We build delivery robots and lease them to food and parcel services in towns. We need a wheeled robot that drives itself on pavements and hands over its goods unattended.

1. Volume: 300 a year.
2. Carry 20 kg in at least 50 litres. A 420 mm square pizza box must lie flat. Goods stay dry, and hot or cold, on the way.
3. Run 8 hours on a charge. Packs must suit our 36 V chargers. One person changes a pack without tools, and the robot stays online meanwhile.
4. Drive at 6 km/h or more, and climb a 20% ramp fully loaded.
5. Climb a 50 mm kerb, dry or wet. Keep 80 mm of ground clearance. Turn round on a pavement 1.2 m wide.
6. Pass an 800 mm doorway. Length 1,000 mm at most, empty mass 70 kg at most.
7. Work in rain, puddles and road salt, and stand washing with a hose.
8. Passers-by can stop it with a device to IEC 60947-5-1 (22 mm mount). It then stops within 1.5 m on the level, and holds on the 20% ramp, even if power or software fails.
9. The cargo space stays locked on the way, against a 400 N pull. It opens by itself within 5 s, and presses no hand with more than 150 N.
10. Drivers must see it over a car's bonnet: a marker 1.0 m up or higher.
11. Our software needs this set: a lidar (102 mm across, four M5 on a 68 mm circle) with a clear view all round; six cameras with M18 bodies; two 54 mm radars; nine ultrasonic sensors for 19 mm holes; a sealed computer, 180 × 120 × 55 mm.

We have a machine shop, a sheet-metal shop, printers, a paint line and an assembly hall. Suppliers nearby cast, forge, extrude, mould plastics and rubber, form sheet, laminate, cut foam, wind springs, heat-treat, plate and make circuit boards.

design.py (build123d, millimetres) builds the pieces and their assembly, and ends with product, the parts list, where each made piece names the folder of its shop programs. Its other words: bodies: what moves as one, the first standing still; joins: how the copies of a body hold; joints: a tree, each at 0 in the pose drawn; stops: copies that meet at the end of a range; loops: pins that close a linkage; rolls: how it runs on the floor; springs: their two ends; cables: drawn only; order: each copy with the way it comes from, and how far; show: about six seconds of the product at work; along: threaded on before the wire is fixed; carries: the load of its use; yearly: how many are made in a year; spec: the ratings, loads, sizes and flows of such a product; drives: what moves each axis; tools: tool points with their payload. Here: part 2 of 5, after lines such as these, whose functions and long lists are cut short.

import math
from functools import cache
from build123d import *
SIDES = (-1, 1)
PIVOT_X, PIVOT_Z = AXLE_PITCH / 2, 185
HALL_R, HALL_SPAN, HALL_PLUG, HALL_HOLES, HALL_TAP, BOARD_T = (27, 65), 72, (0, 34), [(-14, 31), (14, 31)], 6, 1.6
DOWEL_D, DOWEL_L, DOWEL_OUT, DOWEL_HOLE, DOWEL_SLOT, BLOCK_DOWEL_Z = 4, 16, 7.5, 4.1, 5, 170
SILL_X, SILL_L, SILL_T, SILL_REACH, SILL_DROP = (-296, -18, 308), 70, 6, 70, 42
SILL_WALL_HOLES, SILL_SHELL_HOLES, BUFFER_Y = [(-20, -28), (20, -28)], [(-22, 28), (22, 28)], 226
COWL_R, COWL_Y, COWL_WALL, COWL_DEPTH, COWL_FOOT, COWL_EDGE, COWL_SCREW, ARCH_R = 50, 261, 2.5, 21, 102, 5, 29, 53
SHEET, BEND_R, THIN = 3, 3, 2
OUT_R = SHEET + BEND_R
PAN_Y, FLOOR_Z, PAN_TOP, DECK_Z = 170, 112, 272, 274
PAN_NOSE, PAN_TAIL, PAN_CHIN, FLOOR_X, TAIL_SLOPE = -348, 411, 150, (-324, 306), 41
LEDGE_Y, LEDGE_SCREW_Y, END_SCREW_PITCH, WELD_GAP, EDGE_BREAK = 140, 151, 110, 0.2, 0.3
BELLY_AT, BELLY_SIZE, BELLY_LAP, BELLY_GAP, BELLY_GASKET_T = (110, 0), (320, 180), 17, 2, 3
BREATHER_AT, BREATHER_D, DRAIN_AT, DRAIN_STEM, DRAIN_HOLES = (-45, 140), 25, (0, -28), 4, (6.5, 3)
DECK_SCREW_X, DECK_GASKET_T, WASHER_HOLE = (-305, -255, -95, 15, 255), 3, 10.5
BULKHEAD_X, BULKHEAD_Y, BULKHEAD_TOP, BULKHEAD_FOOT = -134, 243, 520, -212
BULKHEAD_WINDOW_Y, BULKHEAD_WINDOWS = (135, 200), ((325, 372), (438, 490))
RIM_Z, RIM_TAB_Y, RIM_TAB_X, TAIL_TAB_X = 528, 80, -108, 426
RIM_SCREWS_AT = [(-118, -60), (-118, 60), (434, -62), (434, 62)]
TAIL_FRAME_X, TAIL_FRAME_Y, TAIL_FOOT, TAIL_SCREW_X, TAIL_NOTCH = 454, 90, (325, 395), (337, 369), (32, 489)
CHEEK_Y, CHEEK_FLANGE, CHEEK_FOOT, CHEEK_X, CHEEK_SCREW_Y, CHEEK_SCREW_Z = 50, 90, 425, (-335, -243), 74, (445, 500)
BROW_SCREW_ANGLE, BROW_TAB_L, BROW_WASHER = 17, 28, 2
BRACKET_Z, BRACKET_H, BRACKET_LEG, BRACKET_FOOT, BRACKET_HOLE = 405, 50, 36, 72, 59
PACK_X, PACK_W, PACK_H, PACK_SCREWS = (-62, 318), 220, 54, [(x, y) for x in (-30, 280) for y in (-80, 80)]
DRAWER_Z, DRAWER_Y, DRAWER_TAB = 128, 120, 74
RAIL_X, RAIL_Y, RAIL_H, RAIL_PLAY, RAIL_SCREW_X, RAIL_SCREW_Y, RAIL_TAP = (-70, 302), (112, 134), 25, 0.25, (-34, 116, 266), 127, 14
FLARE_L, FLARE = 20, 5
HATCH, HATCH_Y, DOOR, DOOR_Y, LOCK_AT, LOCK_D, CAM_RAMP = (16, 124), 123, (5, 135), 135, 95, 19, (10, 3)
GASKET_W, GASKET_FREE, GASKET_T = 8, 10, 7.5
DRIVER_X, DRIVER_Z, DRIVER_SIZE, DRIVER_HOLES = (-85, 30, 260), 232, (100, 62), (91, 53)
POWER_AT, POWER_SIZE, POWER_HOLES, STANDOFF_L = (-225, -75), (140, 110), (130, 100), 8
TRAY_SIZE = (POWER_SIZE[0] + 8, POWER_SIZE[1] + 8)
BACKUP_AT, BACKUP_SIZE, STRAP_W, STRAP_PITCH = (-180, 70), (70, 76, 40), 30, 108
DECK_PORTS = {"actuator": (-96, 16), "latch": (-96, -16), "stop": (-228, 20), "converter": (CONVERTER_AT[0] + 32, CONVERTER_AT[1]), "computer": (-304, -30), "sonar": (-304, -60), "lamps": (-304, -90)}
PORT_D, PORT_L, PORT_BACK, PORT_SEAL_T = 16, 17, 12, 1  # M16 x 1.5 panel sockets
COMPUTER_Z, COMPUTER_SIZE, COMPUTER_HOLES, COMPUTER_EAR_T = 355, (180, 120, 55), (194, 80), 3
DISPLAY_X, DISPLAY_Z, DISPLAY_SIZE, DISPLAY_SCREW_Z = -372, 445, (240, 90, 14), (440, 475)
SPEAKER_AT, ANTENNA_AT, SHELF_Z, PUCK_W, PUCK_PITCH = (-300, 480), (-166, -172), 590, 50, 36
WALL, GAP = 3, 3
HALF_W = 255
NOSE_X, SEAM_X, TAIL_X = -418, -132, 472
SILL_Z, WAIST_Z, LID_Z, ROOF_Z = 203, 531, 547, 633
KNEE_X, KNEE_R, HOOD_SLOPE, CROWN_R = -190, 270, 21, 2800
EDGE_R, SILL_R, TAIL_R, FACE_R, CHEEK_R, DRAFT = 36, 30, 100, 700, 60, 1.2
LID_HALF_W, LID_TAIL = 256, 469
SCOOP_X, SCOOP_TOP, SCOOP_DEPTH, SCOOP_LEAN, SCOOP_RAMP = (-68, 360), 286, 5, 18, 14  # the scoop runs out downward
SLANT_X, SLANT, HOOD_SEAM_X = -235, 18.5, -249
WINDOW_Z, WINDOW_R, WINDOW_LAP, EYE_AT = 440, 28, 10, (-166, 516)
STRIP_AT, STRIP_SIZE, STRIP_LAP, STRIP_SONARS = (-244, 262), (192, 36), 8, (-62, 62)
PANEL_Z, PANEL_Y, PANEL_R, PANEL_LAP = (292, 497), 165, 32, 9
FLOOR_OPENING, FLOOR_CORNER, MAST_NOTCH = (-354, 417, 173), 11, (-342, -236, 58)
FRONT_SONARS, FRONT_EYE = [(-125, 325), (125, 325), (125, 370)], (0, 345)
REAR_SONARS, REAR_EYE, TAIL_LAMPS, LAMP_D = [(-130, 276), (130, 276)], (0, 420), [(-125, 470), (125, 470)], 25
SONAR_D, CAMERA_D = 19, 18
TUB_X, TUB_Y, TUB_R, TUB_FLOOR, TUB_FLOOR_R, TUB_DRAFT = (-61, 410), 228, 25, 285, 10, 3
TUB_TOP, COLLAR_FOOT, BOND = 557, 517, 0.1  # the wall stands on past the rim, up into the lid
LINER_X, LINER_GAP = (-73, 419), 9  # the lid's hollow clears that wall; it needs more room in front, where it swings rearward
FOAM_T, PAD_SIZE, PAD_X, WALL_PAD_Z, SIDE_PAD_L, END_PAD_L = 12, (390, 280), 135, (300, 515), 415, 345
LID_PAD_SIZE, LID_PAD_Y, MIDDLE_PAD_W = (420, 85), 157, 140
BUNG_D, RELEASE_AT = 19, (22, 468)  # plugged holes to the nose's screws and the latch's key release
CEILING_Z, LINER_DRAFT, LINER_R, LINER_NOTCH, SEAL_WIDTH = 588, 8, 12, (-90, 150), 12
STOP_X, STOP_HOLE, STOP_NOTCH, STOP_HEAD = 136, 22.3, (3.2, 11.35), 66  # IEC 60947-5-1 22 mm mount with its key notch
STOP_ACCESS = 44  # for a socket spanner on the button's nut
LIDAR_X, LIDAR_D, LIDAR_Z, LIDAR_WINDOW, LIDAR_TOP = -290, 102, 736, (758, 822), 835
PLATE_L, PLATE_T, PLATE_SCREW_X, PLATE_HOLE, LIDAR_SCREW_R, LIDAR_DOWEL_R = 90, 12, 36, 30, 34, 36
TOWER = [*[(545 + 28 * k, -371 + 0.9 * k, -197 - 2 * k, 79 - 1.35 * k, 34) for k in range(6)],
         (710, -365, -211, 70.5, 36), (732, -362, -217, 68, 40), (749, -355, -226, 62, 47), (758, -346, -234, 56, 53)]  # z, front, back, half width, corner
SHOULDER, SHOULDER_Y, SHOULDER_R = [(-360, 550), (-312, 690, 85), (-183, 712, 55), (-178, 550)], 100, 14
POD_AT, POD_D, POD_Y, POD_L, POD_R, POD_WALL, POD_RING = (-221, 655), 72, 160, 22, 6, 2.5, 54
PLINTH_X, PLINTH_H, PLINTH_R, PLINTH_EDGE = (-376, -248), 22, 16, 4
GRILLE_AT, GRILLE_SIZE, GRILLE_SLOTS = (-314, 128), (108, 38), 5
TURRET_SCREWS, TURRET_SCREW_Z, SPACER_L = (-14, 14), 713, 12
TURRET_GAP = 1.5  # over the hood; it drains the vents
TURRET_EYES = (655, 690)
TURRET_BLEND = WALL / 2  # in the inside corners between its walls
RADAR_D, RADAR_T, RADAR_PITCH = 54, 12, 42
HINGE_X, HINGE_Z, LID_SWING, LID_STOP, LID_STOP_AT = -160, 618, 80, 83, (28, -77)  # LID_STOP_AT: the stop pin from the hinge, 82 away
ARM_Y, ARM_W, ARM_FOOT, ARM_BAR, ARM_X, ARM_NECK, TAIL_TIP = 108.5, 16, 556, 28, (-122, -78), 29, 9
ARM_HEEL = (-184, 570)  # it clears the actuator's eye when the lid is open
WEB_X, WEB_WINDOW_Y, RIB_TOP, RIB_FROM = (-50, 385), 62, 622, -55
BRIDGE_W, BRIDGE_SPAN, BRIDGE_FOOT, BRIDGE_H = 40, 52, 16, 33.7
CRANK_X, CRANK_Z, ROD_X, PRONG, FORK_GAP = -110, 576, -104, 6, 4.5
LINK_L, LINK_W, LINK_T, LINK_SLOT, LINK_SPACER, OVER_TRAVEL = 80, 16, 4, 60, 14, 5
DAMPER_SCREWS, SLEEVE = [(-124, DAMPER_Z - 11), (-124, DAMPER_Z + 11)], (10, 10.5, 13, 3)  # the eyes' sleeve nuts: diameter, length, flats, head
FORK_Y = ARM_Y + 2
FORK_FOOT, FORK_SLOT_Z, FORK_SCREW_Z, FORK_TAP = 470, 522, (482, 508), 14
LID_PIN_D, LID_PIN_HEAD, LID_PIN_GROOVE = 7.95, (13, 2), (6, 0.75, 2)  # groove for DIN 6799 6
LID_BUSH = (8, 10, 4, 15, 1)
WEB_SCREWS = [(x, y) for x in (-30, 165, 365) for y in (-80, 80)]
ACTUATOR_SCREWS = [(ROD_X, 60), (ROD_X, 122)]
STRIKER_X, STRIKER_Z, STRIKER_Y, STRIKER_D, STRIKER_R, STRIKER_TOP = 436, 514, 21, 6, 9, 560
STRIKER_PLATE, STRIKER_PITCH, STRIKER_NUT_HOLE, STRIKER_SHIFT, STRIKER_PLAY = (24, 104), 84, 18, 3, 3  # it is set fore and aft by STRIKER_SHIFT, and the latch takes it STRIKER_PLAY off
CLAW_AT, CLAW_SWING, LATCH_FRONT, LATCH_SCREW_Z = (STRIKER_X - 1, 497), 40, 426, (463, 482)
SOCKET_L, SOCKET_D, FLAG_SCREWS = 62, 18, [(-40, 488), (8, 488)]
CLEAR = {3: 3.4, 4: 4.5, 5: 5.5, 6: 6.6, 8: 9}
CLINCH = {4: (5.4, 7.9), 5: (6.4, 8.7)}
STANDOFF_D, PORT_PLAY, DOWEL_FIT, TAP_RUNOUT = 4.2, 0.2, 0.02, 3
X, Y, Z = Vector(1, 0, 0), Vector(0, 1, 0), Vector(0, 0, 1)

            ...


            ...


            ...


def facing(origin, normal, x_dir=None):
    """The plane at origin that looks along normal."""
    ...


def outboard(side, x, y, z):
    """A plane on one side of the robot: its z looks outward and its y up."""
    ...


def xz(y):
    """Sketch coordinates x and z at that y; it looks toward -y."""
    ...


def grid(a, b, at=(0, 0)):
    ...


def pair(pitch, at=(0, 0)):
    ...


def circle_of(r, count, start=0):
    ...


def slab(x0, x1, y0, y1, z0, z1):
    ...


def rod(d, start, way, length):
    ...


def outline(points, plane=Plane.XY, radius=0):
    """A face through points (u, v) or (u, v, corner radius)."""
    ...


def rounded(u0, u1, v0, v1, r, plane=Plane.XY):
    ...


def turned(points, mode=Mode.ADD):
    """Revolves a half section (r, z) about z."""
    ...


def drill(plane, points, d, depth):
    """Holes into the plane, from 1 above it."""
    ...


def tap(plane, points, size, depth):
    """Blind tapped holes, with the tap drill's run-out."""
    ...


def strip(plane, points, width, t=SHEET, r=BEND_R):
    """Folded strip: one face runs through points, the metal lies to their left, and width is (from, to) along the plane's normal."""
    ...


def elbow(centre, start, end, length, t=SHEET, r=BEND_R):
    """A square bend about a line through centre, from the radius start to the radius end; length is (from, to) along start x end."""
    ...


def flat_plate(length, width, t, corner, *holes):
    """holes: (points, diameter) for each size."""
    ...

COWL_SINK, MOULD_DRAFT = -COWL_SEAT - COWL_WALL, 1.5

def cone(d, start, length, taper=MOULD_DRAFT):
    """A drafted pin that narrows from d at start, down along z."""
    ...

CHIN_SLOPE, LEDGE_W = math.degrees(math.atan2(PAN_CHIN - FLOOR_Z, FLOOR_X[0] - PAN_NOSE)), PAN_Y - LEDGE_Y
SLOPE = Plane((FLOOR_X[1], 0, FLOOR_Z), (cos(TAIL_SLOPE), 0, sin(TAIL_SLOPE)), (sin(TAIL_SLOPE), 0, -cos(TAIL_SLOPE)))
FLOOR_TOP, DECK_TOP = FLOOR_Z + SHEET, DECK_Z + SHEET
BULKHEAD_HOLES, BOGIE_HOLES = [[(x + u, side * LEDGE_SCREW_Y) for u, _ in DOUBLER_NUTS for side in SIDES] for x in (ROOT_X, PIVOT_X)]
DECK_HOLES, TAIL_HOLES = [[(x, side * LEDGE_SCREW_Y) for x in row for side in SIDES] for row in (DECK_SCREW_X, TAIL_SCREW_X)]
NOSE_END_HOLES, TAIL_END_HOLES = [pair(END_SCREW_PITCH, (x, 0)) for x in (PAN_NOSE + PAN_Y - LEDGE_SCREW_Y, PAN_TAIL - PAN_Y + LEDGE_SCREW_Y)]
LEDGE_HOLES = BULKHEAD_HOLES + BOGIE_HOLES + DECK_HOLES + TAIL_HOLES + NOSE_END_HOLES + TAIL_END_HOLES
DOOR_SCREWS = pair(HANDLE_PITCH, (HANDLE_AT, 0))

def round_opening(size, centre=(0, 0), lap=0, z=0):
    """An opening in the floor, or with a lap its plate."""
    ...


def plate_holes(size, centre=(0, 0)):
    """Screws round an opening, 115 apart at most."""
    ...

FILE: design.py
def floor_plate(size, *holes):
    with BuildPart() as plate:
        extrude(round_opening(size, lap=BELLY_LAP), SHEET)
        for points, d in ((plate_holes(size), CLEAR[5]), *holes):
            drill(Plane.XY.offset(SHEET), points, d, SHEET)
    return plate.part


def floor_gasket(size):
    with BuildPart() as gasket:
        extrude(round_opening(size, lap=BELLY_LAP), BELLY_GASKET_T)
        extrude(round_opening(size), BELLY_GASKET_T, mode=Mode.SUBTRACT)
        drill(Plane.XY.offset(BELLY_GASKET_T), plate_holes(size), WASHER_HOLE, BELLY_GASKET_T)  # a washer, laid in each hole, takes the screw's load
    return gasket.part


@cache
def make_power_tray():
    """It comes out downward with the power board and its fuses, and drains the bay through an umbrella valve."""
    drains = [(DRAIN_AT[0] + u, DRAIN_AT[1] + v) for u, v in circle_of(DRAIN_HOLES[0], 4)]
    return floor_plate(TRAY_SIZE, (grid(*POWER_HOLES), STANDOFF_D), ([DRAIN_AT], DRAIN_STEM), (drains, DRAIN_HOLES[1]))


@cache
def make_belly_plate():
    return floor_plate(BELLY_SIZE)


@cache
def make_tray_gasket():
    return floor_gasket(TRAY_SIZE)


@cache
def make_belly_gasket():
    return floor_gasket(BELLY_SIZE)


DECK_OUTLINE = rounded(PAN_NOSE - 1, PAN_TAIL + 1, 3 - PAN_Y, PAN_Y - 3, 3)


@cache
def make_deck():
    with BuildPart() as deck:
        extrude(DECK_OUTLINE, SHEET)
        top = Plane.XY.offset(SHEET)
        drill(top, LEDGE_HOLES + ACTUATOR_SCREWS, CLEAR[5], SHEET)
        drill(top, DECK_PORTS.values(), PORT_D + PORT_PLAY, SHEET)
    return deck.part


@cache
def make_deck_gasket():
    with BuildPart() as gasket:
        extrude(DECK_OUTLINE, DECK_GASKET_T)
        extrude(rounded(PAN_NOSE + LEDGE_W, PAN_TAIL - LEDGE_W, -LEDGE_Y, LEDGE_Y, 8), DECK_GASKET_T, mode=Mode.SUBTRACT)
        drill(Plane.XY.offset(DECK_GASKET_T), LEDGE_HOLES, WASHER_HOLE, DECK_GASKET_T)  # a washer, laid in each hole, takes the screw's load
    return gasket.part


def inner_half_width(z):
    return HALF_W - WALL - (WAIST_Z - z) * tan(DRAFT)


BRACKET_Y = inner_half_width(BRACKET_Z) - BRACKET_HOLE
BULKHEAD_FRONT = BULKHEAD_X - SHEET
NOSE_TAPER = 0.2  # the nose is this much narrower a side at the bulkhead


@cache
def make_bulkhead():
    low, high, foot = DECK_TOP + OUT_R, RIM_Z - OUT_R, PAN_Y - 4
    half = [(foot, low), (foot, low + 4), (BULKHEAD_Y, low + 30, 10), (BULKHEAD_Y, BULKHEAD_TOP - 2, 10), (RIM_TAB_Y, BULKHEAD_TOP - 2), (RIM_TAB_Y, high)]
    with BuildPart() as plate:
        extrude(outline([*half, *[(-p[0], *p[1:]) for p in half[::-1]]], Plane.YZ.offset(BULKHEAD_FRONT)), SHEET)
        add(elbow((BULKHEAD_X - OUT_R, 0, low), X, -Z, (-foot, foot)))
        add(slab(BULKHEAD_FOOT, BULKHEAD_X - OUT_R, -foot, foot, DECK_TOP, DECK_TOP + SHEET))
        add(elbow((BULKHEAD_FRONT + OUT_R, 0, high), -X, Z, (-RIM_TAB_Y, RIM_TAB_Y)))
        add(slab(BULKHEAD_FRONT + OUT_R, RIM_TAB_X, -RIM_TAB_Y, RIM_TAB_Y, RIM_Z - SHEET, RIM_Z))
        shelf = (ANTENNA_AT[1] - PUCK_W / 2 - 2, ANTENNA_AT[1] + PUCK_W / 2 + 2)  # it holds the antenna level under the brow, with a free sky
        add(slab(BULKHEAD_FRONT, BULKHEAD_X, *shelf, BULKHEAD_TOP - 10, SHELF_Z - OUT_R))
        add(elbow((BULKHEAD_X - OUT_R, 0, SHELF_Z - OUT_R), Z, X, shelf))
        add(slab(ANTENNA_AT[0] - PUCK_W / 2, BULKHEAD_X - OUT_R, *shelf, SHELF_Z - SHEET, SHELF_Z))
        drill(Plane.XY.offset(SHELF_Z), pair(PUCK_PITCH, ANTENNA_AT), CLEAR[4], SHEET)
        back = Plane.YZ.offset(BULKHEAD_X)
        for side in SIDES:
            extrude([rounded(*(side * y for y in BULKHEAD_WINDOW_Y), *span, 15, back) for span in BULKHEAD_WINDOWS], -SHEET, mode=Mode.SUBTRACT)
            drill(back, [(side * BRACKET_Y, BRACKET_Z), *[(side * CHEEK_SCREW_Y, z) for z in CHEEK_SCREW_Z]], CLEAR[5], SHEET)
            drill(back, [(side * FORK_Y, z) for z in FORK_SCREW_Z], CLEAR[6], SHEET)
        drill(back, grid(*COMPUTER_HOLES, (0, COMPUTER_Z)), CLINCH[4][0], SHEET)
        drill(back, DAMPER_SCREWS, CLINCH[5][0], SHEET)
        drill(Plane.XY.offset(DECK_TOP + SHEET), BULKHEAD_HOLES, CLEAR[5], SHEET)
        drill(Plane.XY.offset(RIM_Z), RIM_SCREWS_AT[:2], CLINCH[5][0], SHEET)
    return plate.part


@cache
def make_tail_frame():
    low, high, flat, foot, w = DECK_TOP + OUT_R, RIM_Z - OUT_R, TAIL_FRAME_X - OUT_R, PAN_Y - 4, TAIL_FRAME_Y
    notch_y, notch_z = TAIL_NOTCH
    with BuildPart() as frame:
        half = [(TAIL_FOOT[0], foot, 5), (TAIL_FOOT[1], foot, 10), (flat - 16, w, 10), (flat, w)]
        extrude(outline([*half, *[(p[0], -p[1], *p[2:]) for p in half[::-1]]], Plane.XY.offset(DECK_TOP)), SHEET)
        add(elbow((flat, 0, low), X, -Z, (-w, w)))
        back = Plane.YZ.offset(TAIL_FRAME_X)
        extrude(outline([(-w, low), (w, low), (w, high), (notch_y, high), (notch_y, notch_z, 5), (-notch_y, notch_z, 5), (-notch_y, high), (-w, high)], back), -SHEET)
        for span in ((-w, -notch_y), (notch_y, w)):
            add(elbow((flat, 0, high), Z, X, span))
            add(slab(flat, TAIL_TAB_X, *span, RIM_Z - SHEET, RIM_Z))
        extrude(rounded(-55, 55, low + 30, REAR_EYE[1] + 22, 15, back), -SHEET, mode=Mode.SUBTRACT)
        drill(back, [(0, z) for z in LATCH_SCREW_Z], CLEAR[5], SHEET)
        drill(back, [RELEASE_AT], BUNG_D - 5, SHEET)
        drill(Plane.XY.offset(DECK_TOP + SHEET), TAIL_HOLES + TAIL_END_HOLES, CLEAR[5], SHEET)
        drill(Plane.XY.offset(RIM_Z), RIM_SCREWS_AT[2:], CLINCH[5][0], SHEET)
    return frame.part


KNEE = Vector(KNEE_X + KNEE_R * tan(HOOD_SLOPE / 2), 0, ROOF_Z - KNEE_R)
BROW_UP, BROW_ALONG = Vector(-sin(BROW_SCREW_ANGLE), 0, cos(BROW_SCREW_ANGLE)), Vector(cos(BROW_SCREW_ANGLE), 0, sin(BROW_SCREW_ANGLE))
BROW_SEAT = KNEE + BROW_UP * (KNEE_R - CHEEK_SCREW_Y ** 2 / (2 * CROWN_R))
BROW_TAB = BROW_SEAT - BROW_UP * (WALL + BROW_WASHER)
PLATE_Z = LIDAR_Z - PLATE_T / 2


@cache
def make_right_mast_cheek():
    """Carries lidar, turret, brow and display from the bulkhead, clear of the nose shell."""
    back, front, flat = BULKHEAD_FRONT - OUT_R, DISPLAY_X + OUT_R, CHEEK_Y + OUT_R
    back_top, front_top = CHEEK_SCREW_Z[1] + 15, DISPLAY_SCREW_Z[1] + 15
    root = BROW_TAB - BROW_UP * OUT_R
    a, b = root + BROW_ALONG * BROW_TAB_L / 2, root - BROW_ALONG * BROW_TAB_L / 2
    relief = b - BROW_UP * 5
    with BuildPart() as cheek:
        extrude(outline([(front, CHEEK_FOOT), (back, CHEEK_FOOT), (back, back_top), (back - 10, back_top), (a.X + 8 * sin(BROW_SCREW_ANGLE), a.Z - 8 * cos(BROW_SCREW_ANGLE)), (a.X, a.Z), (b.X, b.Z), (relief.X, relief.Z),
                         (CHEEK_X[1], relief.Z), (CHEEK_X[1], LIDAR_Z, 4), (CHEEK_X[0], LIDAR_Z, 4), (CHEEK_X[0], 535, 20), (front + 8, front_top), (front, front_top)], xz(CHEEK_Y + SHEET)), SHEET)
        add(elbow((back, flat, 0), -Y, X, (CHEEK_FOOT, back_top)))
        add(slab(back + BEND_R, BULKHEAD_FRONT, flat, CHEEK_FLANGE, CHEEK_FOOT, back_top))
        add(elbow((front, flat, 0), -X, -Y, (CHEEK_FOOT, front_top)))
        add(slab(DISPLAY_X, front - BEND_R, flat, CHEEK_FLANGE, CHEEK_FOOT, front_top))
        add(elbow(root + Y * flat, BROW_UP, -Y, (-BROW_TAB_L / 2, BROW_TAB_L / 2)))
        tab = facing(BROW_TAB, BROW_UP, BROW_ALONG)
        extrude(rounded(-BROW_TAB_L / 2, BROW_TAB_L / 2, flat, CHEEK_FLANGE - 4, 0, tab), -SHEET)
        drill(tab, [(0, CHEEK_SCREW_Y)], CLINCH[4][0], SHEET)
        drill(Plane.YZ.offset(BULKHEAD_FRONT), [(CHEEK_SCREW_Y, z) for z in CHEEK_SCREW_Z], CLINCH[5][0], SHEET)
        drill(Plane.YZ.offset(DISPLAY_X + SHEET), [(CHEEK_SCREW_Y, z) for z in DISPLAY_SCREW_Z], CLEAR[4], SHEET)
        web = xz(CHEEK_Y)
        drill(web, [(LIDAR_X + side * PLATE_SCREW_X, PLATE_Z) for side in SIDES], CLEAR[4], SHEET)
        drill(web, [(LIDAR_X + u, TURRET_SCREW_Z) for u in TURRET_SCREWS], CLINCH[4][0], SHEET)
        drill(web, [(-220, 490)], 70, SHEET)
        drill(web, [(-285, 650)], 50, SHEET)
    return cheek.part


@cache
def make_left_mast_cheek():
    with BuildPart() as cheek:
        add(make_right_mast_cheek())
        mirror(about=Plane.XZ, mode=Mode.REPLACE)
        drill(xz(-CHEEK_Y - SHEET), pair(PUCK_PITCH, SPEAKER_AT), CLEAR[4], SHEET)
    return cheek.part


LIDAR_HOLES, LIDAR_DOWELS, PLATE_TAP = circle_of(LIDAR_SCREW_R, 4, 45), circle_of(LIDAR_DOWEL_R, 2), 10


@cache
def make_lidar_plate():
    with BuildPart() as plate:
        add(slab(-PLATE_L / 2, PLATE_L / 2, -CHEEK_Y, CHEEK_Y, -PLATE_T, 0))
        drill(Plane.XY, [(0, 0)], PLATE_HOLE, PLATE_T)
        drill(Plane.XY, LIDAR_HOLES, CLEAR[5], PLATE_T)
        drill(Plane.XY, LIDAR_DOWELS, DOWEL_D - DOWEL_FIT, PLATE_T)
        for side in SIDES:
            tap(outboard(side, 0, CHEEK_Y, -PLATE_T / 2), [(-PLATE_SCREW_X, 0), (PLATE_SCREW_X, 0)], 4, PLATE_TAP)
    return plate.part


def shell_bracket(lean, hole, short=0):
    """Its leg along z is bonded to a shell; its foot, at z = 0, is screwed to the bulkhead."""
    with BuildPart() as bracket:
        add(strip(Plane.XZ, [(-BRACKET_FOOT, 0), (0, 0), (-BRACKET_LEG * sin(lean), BRACKET_LEG * cos(lean))], (-BRACKET_H / 2, BRACKET_H / 2), THIN, THIN))
        drill(Plane.XY.offset(THIN), [(short - BRACKET_HOLE, 0)], hole, THIN)
    return bracket.part


@cache
def make_cargo_bracket():
    return shell_bracket(0, CLEAR[5])


@cache
def make_nose_bracket():
    return shell_bracket(DRAFT, CLINCH[5][0], NOSE_TAPER)


@cache
def make_drawer():
    tab = SLOPE.from_local_coords((DRAWER_TAB, 0, GASKET_T))
    corner = tab.X - (tab.Z - DRAWER_Z) / tan(TAIL_SLOPE)
    with BuildPart() as drawer:
        add(strip(Plane.XZ, [(PACK_X[0], DRAWER_Z), (corner, DRAWER_Z), (tab.X, tab.Z)], (-DRAWER_Y, DRAWER_Y)))
        chamfer(drawer.edges().filter_by(Axis.Z).group_by(Axis.X)[0], 4)
        floor = Plane.XY.offset(DRAWER_Z + SHEET)
        drill(floor, PACK_SCREWS, CLEAR[5], SHEET)
        extrude(rounded(10, 240, -65, 65, 20, floor), -SHEET, mode=Mode.SUBTRACT)
        drill(SLOPE.offset(GASKET_T), DOOR_SCREWS, CLEAR[5], SHEET)
    return drawer.part


LOCK_FLATS = 16


@cache
def make_battery_door():
    with BuildPart() as door:
        extrude(rounded(*DOOR, -DOOR_Y, DOOR_Y, 10), SHEET)
        drill(Plane.XY.offset(SHEET), DOOR_SCREWS, CLEAR[5], SHEET)
        with BuildSketch():
            with Locations((LOCK_AT, 0)):
                Circle(LOCK_D / 2 + 0.1)
                Rectangle(2 * LOCK_D, LOCK_FLATS + 0.2, mode=Mode.INTERSECT)  # double-D hole of a 19 mm cam lock
        extrude(amount=SHEET, mode=Mode.SUBTRACT)
    return door.part


RAIL_L, RAIL_W = RAIL_X[1] - RAIL_X[0], RAIL_Y[1] - RAIL_Y[0]
RAIL_GROOVE = (DRAWER_Z - FLOOR_TOP, DRAWER_Z - FLOOR_TOP + SHEET + 2 * RAIL_PLAY)
RAIL_GROOVE_DEPTH = DRAWER_Y + RAIL_PLAY - RAIL_Y[0]
RAIL_TAPS = [(x - sum(RAIL_X) / 2, RAIL_SCREW_Y - RAIL_Y[0]) for x in RAIL_SCREW_X]


@cache
def make_rail():
    """The groove opens toward -y; its flared mouth lifts the drawer in from the hatch's sill. Both ends are alike, so that one rail fits either side."""
    with BuildPart() as rail:
        add(slab(-RAIL_L / 2, RAIL_L / 2, 0, RAIL_W, 0, RAIL_H))
        add(slab(-RAIL_L, RAIL_L, 0, RAIL_GROOVE_DEPTH, *RAIL_GROOVE), mode=Mode.SUBTRACT)
        for side in SIDES:
            mouth, throat, (low, high) = side * RAIL_L / 2, side * (RAIL_L / 2 - FLARE_L), RAIL_GROOVE
            extrude(outline([(throat, low), (mouth, low - FLARE), (mouth, high + FLARE), (throat, high)], Plane.XZ), RAIL_GROOVE_DEPTH, dir=Y, mode=Mode.SUBTRACT)
        tap(facing((0, 0, 0), -Z, -X), RAIL_TAPS, 5, RAIL_TAP)
    return rail.part


@cache
def make_backup_strap():
    w, h, end = BACKUP_SIZE[1] / 2 + BEND_R, BACKUP_SIZE[2], STRAP_PITCH / 2 + 8
    with BuildPart() as strap:
        add(strip(Plane.YZ, [(-end, 0), (-w + 1, 0), (-w + 1, h), (w - 1, h), (w - 1, 0), (end, 0)], (-STRAP_W / 2, STRAP_W / 2), THIN, THIN))
        drill(Plane.XY.offset(THIN), pair(STRAP_PITCH), CLINCH[4][0], THIN)
    return strap.part


@cache
def make_wheel_controller():
    return flat_plate(*DRIVER_SIZE, BOARD_T, 2, (grid(*DRIVER_HOLES), 3.2))


@cache
def make_power_board():
    return flat_plate(*POWER_SIZE, BOARD_T, 2, (grid(*POWER_HOLES), 3.2))


# ---------------------------------------------------------------- shells

def sky(inset):
    """All that lies above the crowned roof and the sloping hood."""
    r, top, reach = CROWN_R - inset, ROOF_Z - inset, 300
    edge = top - r + math.sqrt(r * r - reach ** 2)
    with BuildSketch(Plane.YZ.offset(KNEE.X)) as section:
        with BuildLine():
            ThreePointArc((-reach, edge), (0, top), (reach, edge))
            Polyline((reach, edge), (reach, top + 200), (-reach, top + 200), (-reach, edge))
        make_face()
    face, knee = section.sketch.face(), Axis(KNEE, -Y)
    with BuildPart() as above:
        extrude(face, 700, dir=X)
        revolve(face, knee, HOOD_SLOPE)
        extrude(face.rotate(knee, HOOD_SLOPE), 400, dir=(-cos(HOOD_SLOPE), 0, -sin(HOOD_SLOPE)))
    return above.part


def roof_edges(part):
    walls = {e for f in part.faces() if abs(f.normal_at().Z) < 0.1 and f.center().X < 600 and not (f.normal_at().X > 0.9 and f.center().X < 100) for e in f.edges()}
    return [e for f in part.faces() if f.normal_at().Z > 0.5 for e in f.edges() if e in walls]


@cache
def front_body(inset=0):
    """The outside of nose and brow, or with an inset their inside; it runs on past the seam."""
    end, r = SEAM_X + 40, FACE_R - inset
    back = HALF_W - inset + (end - SEAM_X) * tan(DRAFT)
    corner = NOSE_X
    for _ in range(4):
        front = back - (end - corner) * tan(DRAFT)
        corner = NOSE_X + FACE_R - math.sqrt(r * r - front ** 2)
    with BuildPart() as body:
        with BuildSketch(Plane.XY.offset(SILL_Z + inset)) as plan:
            with BuildLine():
                Polyline((corner, front), (end, back), (end, -back), (corner, -front))
                ThreePointArc((corner, -front), (NOSE_X + inset, 0), (corner, front))
            make_face()
            fillet(plan.vertices().group_by(Axis.X)[0], CHEEK_R - inset)
        extrude(amount=ROOF_Z - SILL_Z + 25, dir=Z)
        draft(body.faces().filter_by(lambda f: abs(f.normal_at().Z) < 0.01 and f.center().X < end - 1), Plane.XY.offset(WAIST_Z), -DRAFT)
        add(sky(inset), mode=Mode.SUBTRACT)
        fillet(roof_edges(body.part), EDGE_R - inset)
        fillet(body.edges().group_by(Axis.Z)[0].filter_by(lambda e: e.center().X < end - 1), SILL_R - inset)
    return body.part


def plan_outline(inset, z, front=SEAM_X - 40, half=HALF_W, tail=TAIL_X):
    """Cargo body and lid from above."""
    r = TAIL_R - inset
    return outline([(front, inset - half), (tail - inset, inset - half, r), (tail - inset, half - inset, r), (front, half - inset)], Plane.XY.offset(z))


def flank(side, x, z, nose=False):
    """The outer face of the cargo shell's or the nose's side wall at x, z."""
    taper = tan(DRAFT) * nose
    return facing((x, side * (HALF_W - (WAIST_Z - z) * tan(DRAFT) + (x - SEAM_X) * taper), z), (-taper, side, -tan(DRAFT)), (-side, -taper, 0))


def stern(y, z):
    return facing((TAIL_X - (WAIST_Z - z) * tan(DRAFT), y, z), (1, 0, -tan(DRAFT)))


def scoop(side, inset):
    """The shallow recess low on each side."""
    def rim(grow, depth):
        x0, x1, drop = SCOOP_X[0] - grow, SCOOP_X[1] + grow, SCOOP_TOP - SILL_Z + 20
        top, run = grow - SCOOP_RAMP, drop * tan(SCOOP_LEAN)
        face = outline([(-side * x0, top, 8 + grow), (-side * x1, top, 8 + grow), (-side * (x1 + run), -drop), (-side * (x0 - run), -drop)], flank(side, 0, SCOOP_TOP).offset(-depth))
        return face.outer_wire()
    lead = inset * tan(math.degrees(math.atan(SCOOP_DEPTH / SCOOP_RAMP)) / 2)
    return Solid.make_loft([rim(lead, SCOOP_DEPTH + inset), rim(lead + 1.4 * SCOOP_RAMP, inset - 0.4 * SCOOP_DEPTH)], ruled=True)


@cache
def cargo_body(inset=0):
    with BuildPart() as body:
        extrude(plan_outline(inset, SILL_Z + inset), WAIST_Z - SILL_Z + 20)
        draft(body.faces().filter_by(lambda f: abs(f.normal_at().Z) < 0.01), Plane.XY.offset(WAIST_Z), -DRAFT)
        fillet(body.edges().group_by(Axis.Z)[0].filter_by(lambda e: e.center().X > SEAM_X), SILL_R - inset)
        add([scoop(side, inset) for side in SIDES], mode=Mode.SUBTRACT)
    return body.part


@cache
def lid_body(inset=0):
    edge = CROWN_R - inset - math.sqrt((CROWN_R - inset) ** 2 - 300 ** 2)
    with BuildPart() as body:
        extrude(plan_outline(inset, LID_Z - 20, half=LID_HALF_W, tail=LID_TAIL), ROOF_Z - LID_Z + 40)
        draft(body.faces().filter_by(lambda f: abs(f.normal_at().Z) < 0.01), Plane.XY.offset(LID_Z), DRAFT)
        with BuildSketch(Plane.YZ.offset(NOSE_X)):
            with BuildLine():
                top = ROOF_Z - inset
                ThreePointArc((-300, top - edge), (0, top), (300, top - edge))
                Polyline((300, top - edge), (300, top + 100), (-300, top + 100), (-300, top - edge))
            make_face()
        extrude(amount=1000, dir=X, mode=Mode.SUBTRACT)
        fillet([e for e in roof_edges(body.part) if e.center().X > SEAM_X], EDGE_R - inset)
    return body.part


BEHIND_SEAM, BEFORE_SEAM = SEAM_X + GAP / 2, SEAM_X - GAP / 2
FAR = 400


def shell_floor_holes(xs):
    return [(x + u, side * (PAN_Y + v)) for x in xs for side in SIDES for u, v in SILL_SHELL_HOLES]


def cut_floor(xs):
    """The opening for the pan, the arches over the suspension covers and the fixing holes."""
    under = Plane.XY.offset(SILL_Z + 12)
    extrude(rounded(*FLOOR_OPENING[:2], -FLOOR_OPENING[2], FLOOR_OPENING[2], FLOOR_CORNER, under), -15, mode=Mode.SUBTRACT)
    drill(under, shell_floor_holes(xs), 6, 15)
    drill(xz(-FAR), [(-PIVOT_X, PIVOT_Z), (PIVOT_X, PIVOT_Z)], 2 * ARCH_R, 2 * FAR)


def through(plane, d):
    drill(plane, [(0, 0)], d, 2 * WALL + 1)


STERN_HOLES = ((REAR_SONARS, SONAR_D), ([REAR_EYE], CAMERA_D + 0.2), (TAIL_LAMPS, LAMP_D), ([RELEASE_AT], BUNG_D))


@cache
def make_cargo_shell():
    with BuildPart() as shell:
        add(cargo_body())
        add(slab(BEHIND_SEAM, 2 * FAR, -FAR, FAR, 0, WAIST_Z), mode=Mode.INTERSECT)
        add(cargo_body(WALL), mode=Mode.SUBTRACT)
        cut_floor(SILL_X[1:])
        for places, d in STERN_HOLES:
            for p in places:
                through(stern(*p), d)
        for p in FLAG_SCREWS:
            through(flank(1, *p), 6)
    return shell.part


def slant_x(z):
    return SLANT_X + (LID_Z - z) * tan(SLANT)


def window_outline(grow=0, top=LID_Z - 1, back=BEFORE_SEAM):
    """A side window in x and z; the nose's seam runs on up its slanted edge."""
    shift, low = grow / cos(SLANT), WINDOW_Z - grow
    return [(slant_x(top) - shift, top), (slant_x(low) - shift, low, WINDOW_R + grow), (back, low), (back, top)]


def behind_seam(grow):
    """Window and brow from the side: the slanted seam turns upright under the turret."""
    x, top = HOOD_SEAM_X - GAP / 2, ROOF_Z + 25
    knee = LID_Z + (SLANT_X - grow / cos(SLANT) - x) / tan(SLANT)
    return [(x, top), (x, knee, 12), *window_outline(grow, top, SEAM_X + 25)[1:]]


def bow(y, z, inset):
    """The front panel's face, inset from the nose's outside, at y, z."""
    up, back = Vector(-sin(DRAFT), 0, cos(DRAFT)), Vector(cos(DRAFT), 0, sin(DRAFT))
    r = FACE_R - (WAIST_Z - PANEL_Z[0]) * tan(DRAFT) - inset
    out = -back * math.sqrt(1 - (y / r) ** 2) + Y * (y / r)
    return facing(Vector(NOSE_X, 0, WAIST_Z) + up * (z - WAIST_Z) + back * (inset + r) + out * r, out, up.cross(out))


def panel_opening():
    return rounded(-PANEL_Y, PANEL_Y, PANEL_Z[0] - WAIST_Z, PANEL_Z[1] - WAIST_Z, PANEL_R, Plane((NOSE_X - 5, 0, WAIST_Z), Y, X))


@cache
def make_nose_shell():
    with BuildPart() as shell:
        add(front_body())
        add(slab(-2 * FAR, BEFORE_SEAM, -FAR, FAR, 0, 2 * FAR), mode=Mode.INTERSECT)
        add(front_body(WALL), mode=Mode.SUBTRACT)
        extrude(outline(behind_seam(0.5), xz(FAR)), 2 * FAR, mode=Mode.SUBTRACT)
        extrude(rounded(MAST_NOTCH[0], 0, -MAST_NOTCH[2], MAST_NOTCH[2], 8, Plane.XY.offset(LID_Z)), 100, mode=Mode.SUBTRACT)
        extrude(panel_opening(), 50, mode=Mode.SUBTRACT)
        with BuildSketch(xz(FAR)):
            with Locations(STRIP_AT):
                SlotOverall(*STRIP_SIZE)
        extrude(amount=2 * FAR, mode=Mode.SUBTRACT)
        cut_floor(SILL_X[:1])
    return shell.part


BROW_SHIFT = (GAP - 0.5) / cos(SLANT)


@cache
def make_brow():
    top = ROOF_Z + 20
    with BuildPart() as brow:
        add(front_body())
        extrude(outline([(slant_x(LID_Z) + BROW_SHIFT, LID_Z), (BEFORE_SEAM, LID_Z), (BEFORE_SEAM, top), (slant_x(top) + BROW_SHIFT, top)], xz(FAR)), 2 * FAR, mode=Mode.INTERSECT)
        add(front_body(WALL), mode=Mode.SUBTRACT)
        add([slab(-FAR, HOOD_SEAM_X + GAP / 2, -FAR, FAR, 0, top), slab(-FAR, MAST_NOTCH[1], -MAST_NOTCH[2], MAST_NOTCH[2], 0, top)], mode=Mode.SUBTRACT)
        drill(facing(BROW_SEAT, BROW_UP, BROW_ALONG), pair(2 * CHEEK_SCREW_Y), 5, 2 * WALL)
    return brow.part

@cache
def make_lid_skin():
    with BuildPart() as skin:
        add(lid_body())
        add(slab(BEHIND_SEAM, 2 * FAR, -FAR, FAR, LID_Z + WALL, 2 * FAR), mode=Mode.INTERSECT)
        add(lid_body(WALL), mode=Mode.SUBTRACT)
        drill(Plane.XY.offset(ROOF_Z), [(STOP_X + STOP_NOTCH[1], 0)], STOP_NOTCH[0], 2 * WALL)
        drill(Plane.XY.offset(ROOF_Z), [(STOP_X, 0)], STOP_HOLE, 2 * WALL)
    return skin.part


def basin(room, z, depth, angle, floor_r, grow, past=0):
    """The cargo space from its mouth at z: down into the tub, or up into the lid; grow gives the wall's far face, and past carries it on beyond the mouth."""
    (x0, x1, half, corner), way = room, math.copysign(1, depth)
    with BuildPart() as body:
        extrude(rounded(x0 - grow, x1 + grow, -half - grow, half + grow, corner + grow, Plane.XY.offset(z - way * past)), abs(depth) + grow + past, dir=Z * way)
        draft(body.faces().filter_by(lambda f: abs(f.normal_at().Z) < 0.01), Plane.XY.offset(z), angle * way)
        fillet(body.edges().group_by(Axis.Z)[-1 if way > 0 else 0], floor_r + grow)
    return body.part


def dished(plate, room, z, depth, angle, floor_r, grow):
    """A plate with the basin standing on it, blended all round: the tool's face, or with grow the sheet's other face."""
    way = math.copysign(1, depth)
    with BuildPart() as body:
        extrude(plate.moved(Pos(0, 0, z + way * grow)), 20 + grow, dir=-Z * way)
        add(basin(room, z, depth, angle, floor_r, grow))
        foot = [e for e in body.edges() if abs(e.center().Z - z - way * grow) < 0.01 and abs(e.center().Y) < room[2] + 10 and room[0] - 10 < e.center().X < room[1] + 10]
        fillet(foot, 2 * WALL - grow)
    return body.part


BLANK, COLLAR_GROW = (-170, 510, -295, 295, 10), WALL + BOND
TUB = ((*TUB_X, TUB_Y, TUB_R), WAIST_Z, TUB_FLOOR + WALL - WAIST_Z, TUB_DRAFT, TUB_FLOOR_R)
COLLAR = ((TUB_X[0] - COLLAR_GROW, TUB_X[1] + COLLAR_GROW, TUB_Y + COLLAR_GROW, TUB_R + COLLAR_GROW), WAIST_Z, COLLAR_FOOT - 2 * WALL - 1 - WAIST_Z, TUB_DRAFT, 2 * WALL)
LINER = ((*LINER_X, TUB_Y + LINER_GAP, TUB_R + LINER_GAP), LID_Z, CEILING_Z - LID_Z, LINER_DRAFT, LINER_R)
ROD_SLOTS = [(SEAM_X - 10, ROD_X + 13, y - half, y + half, 5) for y, half in ((FORK_Y, 26), (-FORK_Y - 2, 15))]  # for the actuator and the damper
STRIKER_SLOT = (STRIKER_X - 11, STRIKER_X + 15, -STRIKER_Y - 9, STRIKER_Y + 9, 5)
STRIKER_HOLES, STRIKER_SCREWS = pair(2 * STRIKER_Y, (STRIKER_X, 0)), pair(STRIKER_PITCH, (STRIKER_X, 0))
TUB_MIDDLE = sum(TUB_X) / 2


def tub_wall(out, along, z):
    """The outer face of the tub's wall that looks toward out, at z and at along from its middle."""
    reach = (TUB_Y if out.Y else TUB_X[1] - TUB_MIDDLE) + WALL - (WAIST_Z - z) * tan(TUB_DRAFT)
    return facing(Vector(TUB_MIDDLE, 0, z) + out * reach + Z.cross(out) * along, out - Z * tan(TUB_DRAFT), Z.cross(out))


TUB_ACCESS = [tub_wall(-X, side * BRACKET_Y, BRACKET_Z) for side in SIDES]


def tub_rim():
    return plan_outline(WALL + 1.5, 0, BEHIND_SEAM)


def liner_rim():
    r, (notch_x, notch_y) = TAIL_R, LINER_NOTCH
    half = [(notch_x, notch_y, 8), (BEHIND_SEAM, notch_y), (BEHIND_SEAM, LID_HALF_W), (LID_TAIL, LID_HALF_W, r)]
    return outline([*half, *[(p[0], -p[1], *p[2:]) for p in half[::-1]]])


@cache
def make_tub():
    """The washable skin of the cargo space; foam pads round it keep the goods hot or cold. Its wall ends 10 above the lid's flange, as a rigid upstand behind the seal."""
    with BuildPart() as tub:
        add(basin(*TUB, WALL, TUB_TOP - WAIST_Z))
        add(basin(*TUB, 0, TUB_TOP - WAIST_Z + 1), mode=Mode.SUBTRACT)
        for plane in TUB_ACCESS:
            through(plane, BUNG_D)
    return tub.part


@cache
def make_tub_rim():
    """The seal's seat and the gutter round the upstand; the tub's taper seats in its collar, and is bonded there."""
    with BuildPart() as rim:
        add(dished(rounded(*BLANK), *COLLAR, WALL))
        extrude(tub_rim().moved(Pos(0, 0, COLLAR_FOOT)), WAIST_Z - COLLAR_FOOT, mode=Mode.INTERSECT)
        add(dished(rounded(*BLANK), *COLLAR, 0), mode=Mode.SUBTRACT)
        top = Plane.XY.offset(WAIST_Z)
        extrude([rounded(*slot, top) for slot in (*ROD_SLOTS, STRIKER_SLOT)], -WALL, mode=Mode.SUBTRACT)
        drill(top, RIM_SCREWS_AT, 6, WALL)
    return rim.part


@cache
def make_lid_liner():
    with BuildPart() as liner:
        add(dished(rounded(*BLANK), *LINER, WALL))
        extrude(liner_rim().moved(Pos(0, 0, LID_Z)), ROOF_Z - LID_Z, mode=Mode.INTERSECT)
        add(dished(rounded(*BLANK), *LINER, 0), mode=Mode.SUBTRACT)
        drill(Plane.XY.offset(CEILING_Z + WALL), WEB_SCREWS, 6, WALL)
        drill(Plane.XY.offset(CEILING_Z + WALL), [(STOP_X, 0)], STOP_ACCESS, WALL)
        drill(Plane.XY.offset(LID_Z + WALL), STRIKER_HOLES, STRIKER_NUT_HOLE, WALL)
        drill(Plane.XY.offset(LID_Z + WALL), STRIKER_SCREWS, 6, WALL)
    return liner.part


@cache
def make_tub_pad():
    """Under the tub's floor; it also bears the goods."""
    return flat_plate(*PAD_SIZE, TUB_FLOOR - DECK_TOP, 10)


@cache
def make_side_pad():
    return flat_plate(SIDE_PAD_L, WALL_PAD_Z[1] - WALL_PAD_Z[0], FOAM_T, 10)


@cache
def make_end_pad():
    return flat_plate(END_PAD_L, WALL_PAD_Z[1] - WALL_PAD_Z[0], FOAM_T, 10)


@cache
def make_lid_pad():
    return flat_plate(*LID_PAD_SIZE, FOAM_T, 10)


@cache
def make_middle_pad():
    """On the lid's bracket, round the stop button's bridge."""
    x, u, v = STOP_X - TUB_MIDDLE, STOP_ACCESS / 2 + 3, BRIDGE_SPAN / 2 + BRIDGE_FOOT + 3
    with BuildPart() as pad:
        add(flat_plate(LID_PAD_SIZE[0], MIDDLE_PAD_W, FOAM_T, 10))
        extrude(rounded(x - u, x + u, -v, v, 6), FOAM_T, mode=Mode.SUBTRACT)
    return pad.part


PANEL_INSET = WALL + 0.05
PANEL_OUT_R = FACE_R - (WAIST_Z - PANEL_Z[0]) * tan(DRAFT) - PANEL_INSET
PANEL_MIDDLE = sum(PANEL_Z) / 2


def on_panel(y, z):
    return bow(0, PANEL_MIDDLE, PANEL_INSET).location.inverse() * bow(y, z, PANEL_INSET).location


@cache
def make_front_panel():
    """Smoked acrylic, bent hot and bonded behind the nose's opening; its face touches z = 0."""
    span = 2 * math.degrees(math.asin((PANEL_Y + PANEL_LAP) / PANEL_OUT_R))
    height = PANEL_Z[1] - PANEL_Z[0] + 2 * PANEL_LAP
    with BuildPart() as panel:
        section = rounded(-height / 2, height / 2, -WALL, 0, 0, Plane.YZ)
        axis = Axis((0, 0, -PANEL_OUT_R), Y)
        revolve(section.rotate(axis, -span / 2), axis, span)
        for places, d in ((FRONT_SONARS, SONAR_D), ([FRONT_EYE], CAMERA_D + 0.2)):
            for p in places:
                through(Plane(on_panel(*p)), d)
    return panel.part


@cache
def make_left_window():
    """A dark bezel for the side camera, about the camera's eye; its flange is bonded behind the nose's wall."""
    def local(points):
        return [(p[0] - EYE_AT[0], p[1] - EYE_AT[1], *p[2:]) for p in points]
    with BuildPart() as window:
        extrude(outline(local(window_outline())), -WALL)
        extrude(outline(local(window_outline(WINDOW_LAP, LID_Z - 1, BULKHEAD_FRONT - 2)), Plane.XY.offset(-WALL)), -2)
        extrude(outline(local(window_outline(-2.5, LID_Z + 5, SEAM_X + 5)), Plane.XY.offset(-WALL)), -2, mode=Mode.SUBTRACT)
        through(Plane.XY, CAMERA_D + 0.2)
    return window.part


@cache
def make_right_window():
    with BuildPart() as window:
        add(make_left_window())
        mirror(about=Plane.YZ, mode=Mode.REPLACE)
    return window.part


STRIP_SINK, STRIP_FIELD, STRIP_FIELD_RISE = 1.5, (64, 20), 0.8


@cache
def make_side_strip():
    length, height = STRIP_SIZE
    with BuildPart() as bezel:
        with BuildSketch():
            SlotOverall(length - 0.6, height - 0.6)
        extrude(amount=-WALL)
        with BuildSketch(Plane.XY.offset(-WALL)):
            RectangleRounded(length - height, height + 2 * STRIP_LAP, 4)
            SlotOverall(length - 0.6, height - 0.6)
        extrude(amount=-2)
        with BuildSketch():
            SlotOverall(length - 8, height - 8)
        extrude(amount=-STRIP_SINK, mode=Mode.SUBTRACT)
        with BuildSketch(Plane.XY.offset(-STRIP_SINK)):
            RectangleRounded(*STRIP_FIELD, 4)  # raised field between the sensors
        extrude(amount=STRIP_FIELD_RISE)
        with BuildSketch(Plane.XY.offset(-WALL - 2)):
            SlotOverall(length - 6, height - 6)
        extrude(amount=1, mode=Mode.SUBTRACT)
        drill(Plane.XY, [(u, 0) for u in STRIP_SONARS], SONAR_D, 2 * WALL)
    return bezel.part


# ---------------------------------------------------------------- turret

def hood(x, lift=0):
    """The plane that lies lift above the middle of the hood, with its origin over x."""
    return facing((x, 0, ROOF_Z + (x - KNEE_X) * tan(HOOD_SLOPE) + lift / cos(HOOD_SLOPE)), (-sin(HOOD_SLOPE), 0, cos(HOOD_SLOPE)), X)


PLINTH_LIFT = PLINTH_H - POD_Y ** 2 / (2 * CROWN_R)


TURRET_FOOT, POD_SEAT_Y, GRILLE_T = 540, POD_Y - POD_L, 1.5


@cache
def tower(inset=0):
    z, x0, x1, w, r = TOWER[-1]
    rows = [*TOWER[:-1], (z - inset, x0 - 2, x1 + 2, w + 2, r - 1)] if inset else TOWER
    with BuildPart() as body:
        loft([rounded(x0 + inset, x1 - inset, inset - w, w - inset, r - inset, Plane.XY.offset(z)) for z, x0, x1, w, r in rows])
    return body.part


def on_tower(point, way):
    """The tower's outside, where the line through point comes out along way."""
    spot, normal = max(tower().find_intersection_points(Axis(point, way)), key=lambda hit: hit[0].dot(way))
    return facing(spot, normal)


def hump(points, half, edge, inset):
    """A profile in x and z that runs across the hood between drafted ends, which are half from the middle at the pods' height."""
    with BuildPart() as body:
        with BuildSketch() as profile:
            add(outline(points))
            if inset:
                offset(amount=-inset)
        extrude(Plane.XZ * profile.sketch, half + 10, both=True)
        ends = [(half - inset + (POD_AT[1] - z) * tan(MOULD_DRAFT), z) for z in (TURRET_FOOT, LIDAR_TOP)]
        extrude(outline([*ends, *[(-y, z) for y, z in ends[::-1]]], Plane.YZ), FAR, dir=-X, mode=Mode.INTERSECT)
        if radius := max(edge - inset, TURRET_BLEND * bool(inset)):
            fillet([e for e in body.edges() if e.center().Z > points[0][1] + 10 and abs(e.center().Y) > 1], radius)
    return body.part


@cache
def turret_body(inset=0):
    """Tower, shoulders, the necks of the radar pods and the plinth, each blended into those before it."""
    x, z, r = *POD_AT, POD_D / 2 + 0.3
    flare = (z - SHOULDER[0][1]) * tan(MOULD_DRAFT)
    neck = [(x - r - flare, SHOULDER[0][1]), (x - r + 1, z + r, r - 1.5), (x + r - 1, z + r, r - 1.5), (x + r + flare, SHOULDER[0][1])]
    with BuildPart() as plinth:
        extrude(rounded(PLINTH_X[0] + inset, PLINTH_X[1] - inset, inset - POD_Y, POD_Y - inset, PLINTH_R - inset, Plane.XY.offset(TURRET_FOOT)), LIDAR_Z - TURRET_FOOT)
        draft(plinth.faces().filter_by(lambda f: abs(f.normal_at().Z) < 0.01), Plane.XY.offset(TURRET_FOOT), MOULD_DRAFT)
        top = hood(PLINTH_X[0]).offset(PLINTH_LIFT - inset)
        split(bisect_by=top, keep=Keep.BOTTOM)
        fillet(plinth.faces().sort_by(Axis((0, 0, 0), top.z_dir))[-1].edges(), PLINTH_EDGE - inset)
    with BuildPart() as body:
        add(tower(inset))
        if inset:
            fillet(body.faces().sort_by(Axis.Z)[-1].edges(), TURRET_BLEND)
        for form in (hump(SHOULDER, SHOULDER_Y, SHOULDER_R, inset), hump(neck, POD_SEAT_Y, 0, inset), plinth.part):
            add(form)
            fillet([e for e in body.edges(Select.NEW) if e.center().Z > SHOULDER[0][1] + 10], TURRET_BLEND + inset)
    return body.part


def grille_plane(side):
    top = hood(GRILLE_AT[0]).offset(PLINTH_LIFT)
    return Plane(top.origin + X * PLINTH_LIFT * sin(HOOD_SLOPE) + Z * PLINTH_LIFT * sin(HOOD_SLOPE) * tan(HOOD_SLOPE) + Y * side * GRILLE_AT[1], top.x_dir, top.z_dir)


def pod_plane(side):
    return facing((POD_AT[0], side * POD_SEAT_Y, POD_AT[1]), (0, side, tan(MOULD_DRAFT)), -X * side)


RADAR_HOLES, RADAR_FLANGE, RADAR_LEAD = [(-RADAR_PITCH / 2, 0), (RADAR_PITCH / 2, 0)], 2.5, 16
POST_D, POST_PILOT = 6.3, 2.3
EYE_PLANES = [on_tower((LIDAR_X, 0, z), -X) for z in TURRET_EYES]
TURRET_SEAT_Y = on_tower((LIDAR_X, 0, TURRET_SCREW_Z - 3.8), Y).origin.Y


def turret_holes():
    """Drilled after moulding: (plane, points, diameter)."""
    holes = [(plane, [(0, 0)], CAMERA_D + 0.2) for plane in EYE_PLANES]
    for side in SIDES:
        holes += [(outboard(side, LIDAR_X, TURRET_SEAT_Y, TURRET_SCREW_Z), [(u, 0) for u in TURRET_SCREWS], CLEAR[4]),
                  (pod_plane(side), RADAR_HOLES, CLEAR[3]), (pod_plane(side), [(0, 0)], RADAR_LEAD)]
    return holes


def grille_seat(side, margin):
    length, width = GRILLE_SIZE
    return rounded(-length / 2 - margin, length / 2 + margin, -width / 2 - margin, width / 2 + margin, 8 + margin, grille_plane(side))


@cache
def turret_moulding():
    with BuildPart() as turret:
        add(turret_body())
        add(sky(-TURRET_GAP), mode=Mode.INTERSECT)
        add(turret_body(WALL), mode=Mode.SUBTRACT)
        add(rod(LIDAR_D + 2, (LIDAR_X, 0, LIDAR_Z), Z, 50), mode=Mode.SUBTRACT)
        for side in SIDES:
            extrude(grille_seat(side, 0.8), GRILLE_T / cos(HOOD_SLOPE), dir=-Z, mode=Mode.SUBTRACT)
            extrude(grille_seat(side, -4), 2 * WALL, dir=-Z, mode=Mode.SUBTRACT)
    return turret.part


@cache
def make_turret():
    with BuildPart() as turret:
        add(turret_moulding())
        for plane, points, d in turret_holes():
            drill(plane, points, d, 2 * WALL)
    return turret.part


def pod_section(inset):
    r, top = POD_D / 2 - inset, POD_L - inset
    return [(0, 0), (r, 0), (r - top * tan(MOULD_DRAFT), top, POD_R - inset), (0, top)]


@cache
def make_radar_pod():
    """Its two posts clamp the radar to the turret."""
    with BuildPart() as pod:
        turned(pod_section(0))
        turned(pod_section(POD_WALL), Mode.SUBTRACT)
        turned([(POD_RING / 2 - 1, POD_L), (POD_RING / 2 - 0.6, POD_L - 0.7), (POD_RING / 2 + 0.6, POD_L - 0.7), (POD_RING / 2 + 1, POD_L)], Mode.SUBTRACT)
        add([cone(POST_D, (*p, POD_L - 1), POD_L - 1 - RADAR_FLANGE, 0.8) for p in RADAR_HOLES])
        drill(facing((0, 0, RADAR_FLANGE), -Z), RADAR_HOLES, POST_PILOT, 10)
    return pod.part


@cache
def make_vent_grille():
    length, width = GRILLE_SIZE
    with BuildPart() as grille:
        with BuildSketch():
            RectangleRounded(length, width, 8)
            with GridLocations(1, 6, 1, GRILLE_SLOTS):
                SlotOverall(length - 18, 2.5, mode=Mode.SUBTRACT)
        extrude(amount=GRILLE_T)
    return grille.part


# ---------------------------------------------------------------- lid drive and flag

WEB_Z = CEILING_Z + WALL


@cache
def make_lid_bracket():
    """A channel that stiffens the lid. Its ribs run on as gooseneck arms, which swing round the brow's edge, and end in tails that land on the forks' stop pins.
    The ribs keep away from the skin's front edge, so that it gives to a hand between the open lid and the turret."""
    root, flat, neck, r = WEB_Z + OUT_R, ARM_Y - BEND_R, ARM_FOOT + ARM_BAR, ARM_W / 2
    seat = Vector(*LID_STOP_AT).rotate(Axis.Z, -LID_STOP)
    out, over, notch = seat.normalized(), seat.normalized().cross(Z), seat + Vector(HINGE_X, HINGE_Z)
    tail = [(p.X, p.Y, corner) for p, corner in ((notch + out * TAIL_TIP + over * 16, 8), (notch + out * TAIL_TIP + over, 2), (notch - out * TAIL_TIP + over, 0))]
    arm = [(WEB_X[1], root), (WEB_X[1], root + 12, 5), (0, RIB_TOP), (RIB_FROM, RIB_TOP), (ARM_X[1] - 8, RIB_TOP - 8, 30), (ARM_X[0] + 8, neck, 10), (HINGE_X + r - 1, neck, 6), (HINGE_X + r - 1, HINGE_Z),
           (HINGE_X - r + 2, HINGE_Z + 3), (HINGE_X + r - 1 - ARM_NECK, HINGE_Z - 20, 12), *tail, (*ARM_HEEL, 12), (ARM_HEEL[0] + 12, ARM_FOOT, 12), (ARM_X[1], ARM_FOOT, 4), (ARM_X[1] + 5, WEB_Z + 2, 18), (WEB_X[0] - 3, WEB_Z + 2), (WEB_X[0] - 3, root)]
    web = Plane.XY.offset(WEB_Z)
    with BuildPart() as bracket:
        add(slab(*WEB_X, -flat, flat, WEB_Z, WEB_Z + SHEET))
        for span in ((WEB_X[0] + 30, STOP_X - 36), (STOP_X + 36, WEB_X[1] - 30)):
            extrude(rounded(*span, -WEB_WINDOW_Y, WEB_WINDOW_Y, 15, web), SHEET, mode=Mode.SUBTRACT)
        for side in SIDES:
            add(elbow((0, side * flat, root), -Z, Y * side, sorted(side * x for x in WEB_X)))
            extrude(outline(arm, xz(side * ARM_Y)), SHEET, dir=Y * side)
            add(rod(ARM_W, (HINGE_X, side * ARM_Y, HINGE_Z), Y * side, SHEET))
        drill(xz(-FAR), [(HINGE_X, HINGE_Z)], LID_BUSH[1], 2 * FAR)
        drill(xz(-FAR), [(notch.X, notch.Y)], LID_PIN_BORE + 0.2, 2 * FAR)
        drill(xz(ARM_Y), [(CRANK_X, CRANK_Z)], LID_BUSH[1], SHEET)
        drill(xz(-ARM_Y - SHEET), [(CRANK_X, CRANK_Z)], CLEAR[6], SHEET)
        drill(Plane.XY.offset(WEB_Z + SHEET), WEB_SCREWS, CLINCH[5][0], SHEET)
        drill(Plane.XY.offset(WEB_Z + SHEET), [(STOP_X, 0)], STOP_ACCESS + 3, SHEET)
    return bracket.part


BRIDGE_Z = WEB_Z + SHEET + 0.2


@cache
def make_button_bridge():
    """Leads a blow on the stop button past the skin, into the lid's bracket."""
    w, end = BRIDGE_SPAN / 2, BRIDGE_SPAN / 2 + BRIDGE_FOOT
    with BuildPart() as bridge:
        add(strip(Plane.YZ, [(-end, 0), (-w, 0), (-w, BRIDGE_H), (w, BRIDGE_H), (w, 0), (end, 0)], (-BRIDGE_W / 2, BRIDGE_W / 2), THIN, THIN))
        drill(Plane.XY.offset(BRIDGE_H + THIN), [(0, 0)], STOP_HOLE, THIN)
        drill(Plane.XY.offset(BRIDGE_H + THIN), [(STOP_NOTCH[1], 0)], STOP_NOTCH[0], THIN)
    return bridge.part


FORK_W, LID_PIN_BORE = FORK_GAP + 2 * PRONG, 8
FORK_BACK = BULKHEAD_FRONT - HINGE_X
FORK_PINS, FORK_HEAD = [(0, 0), LID_STOP_AT], LID_STOP_AT[0] + 8.5  # the hinge's pin, and the open lid's stop
FORK_OUTLINE = [(FORK_BACK, FORK_FOOT - HINGE_Z), (FORK_BACK, -94, 12), (FORK_HEAD, -82, 8), (FORK_HEAD, -68, 8), (8.5, -56, 12), (8.5, 8.5, 8), (-8.5, 8.5, 8), (-8.5, -90, 20), (0, FORK_FOOT - HINGE_Z)]


@cache
def make_hinge_fork():
    """About the hinge's axis, z; y is up."""
    with BuildPart() as fork:
        extrude(outline(FORK_OUTLINE), FORK_W / 2, both=True)
        extrude(rounded(FORK_SLOT_Z - HINGE_Z, 50, -FORK_GAP / 2, FORK_GAP / 2, 2.1, Plane.YZ), 50, both=True, mode=Mode.SUBTRACT)
        drill(Plane.XY.offset(FORK_W / 2), FORK_PINS, LID_PIN_BORE, FORK_W)
        tap(Plane.YZ.offset(FORK_BACK), [(z - HINGE_Z, 0) for z in FORK_SCREW_Z], 6, FORK_TAP)
    return fork.part


@cache
def make_link():
    """The actuator's pin lifts the lid by the top of the slot. By its bottom it draws a lid that wind or a slope holds up down to about 50 degrees; from there the lid shuts by its weight alone and stays on a hand."""
    with BuildPart() as link:
        with BuildSketch():
            with Locations((0, -LINK_SLOT / 2)):
                SlotCenterToCenter(LINK_L + LINK_SLOT, LINK_W, rotation=90)
            with Locations((0, LINK_L / 2)):
                Circle(LID_PIN_BORE / 2, mode=Mode.SUBTRACT)
            with Locations((0, -(LINK_L + LINK_SLOT) / 2)):
                SlotOverall(LINK_SLOT + LID_PIN_BORE, LID_PIN_BORE + 0.2, rotation=90, mode=Mode.SUBTRACT)
        extrude(amount=LINK_T)
    return link.part


LINKS_W = FORK_GAP + 2 * (LINK_SPACER + LINK_T)  # the two links straddle the actuator's tube
LID_PIN_GRIP, LINK_PIN_GRIP = FORK_W + 0.1, LINKS_W + 0.1


def clevis_pin(grip):
    """Its head bears at z = 0."""
    (head, high), (groove, width, tip), r = LID_PIN_HEAD, LID_PIN_GROOVE, LID_PIN_D / 2
    end = -grip - width - tip
    with BuildPart() as pin:
        turned([(0, high), (head / 2, high), (head / 2, 0), (r, 0), (r, -grip), (groove / 2, -grip), (groove / 2, end + tip), (r, end + tip), (r, end + 0.5), (r - 0.5, end), (0, end)])
    return pin.part


@cache
def make_lid_pin():
    return clevis_pin(LID_PIN_GRIP)


@cache
def make_link_pin():
    return clevis_pin(LINK_PIN_GRIP)


DAMPER_Y = -ARM_Y - SHEET - SLEEVE[1] / 2
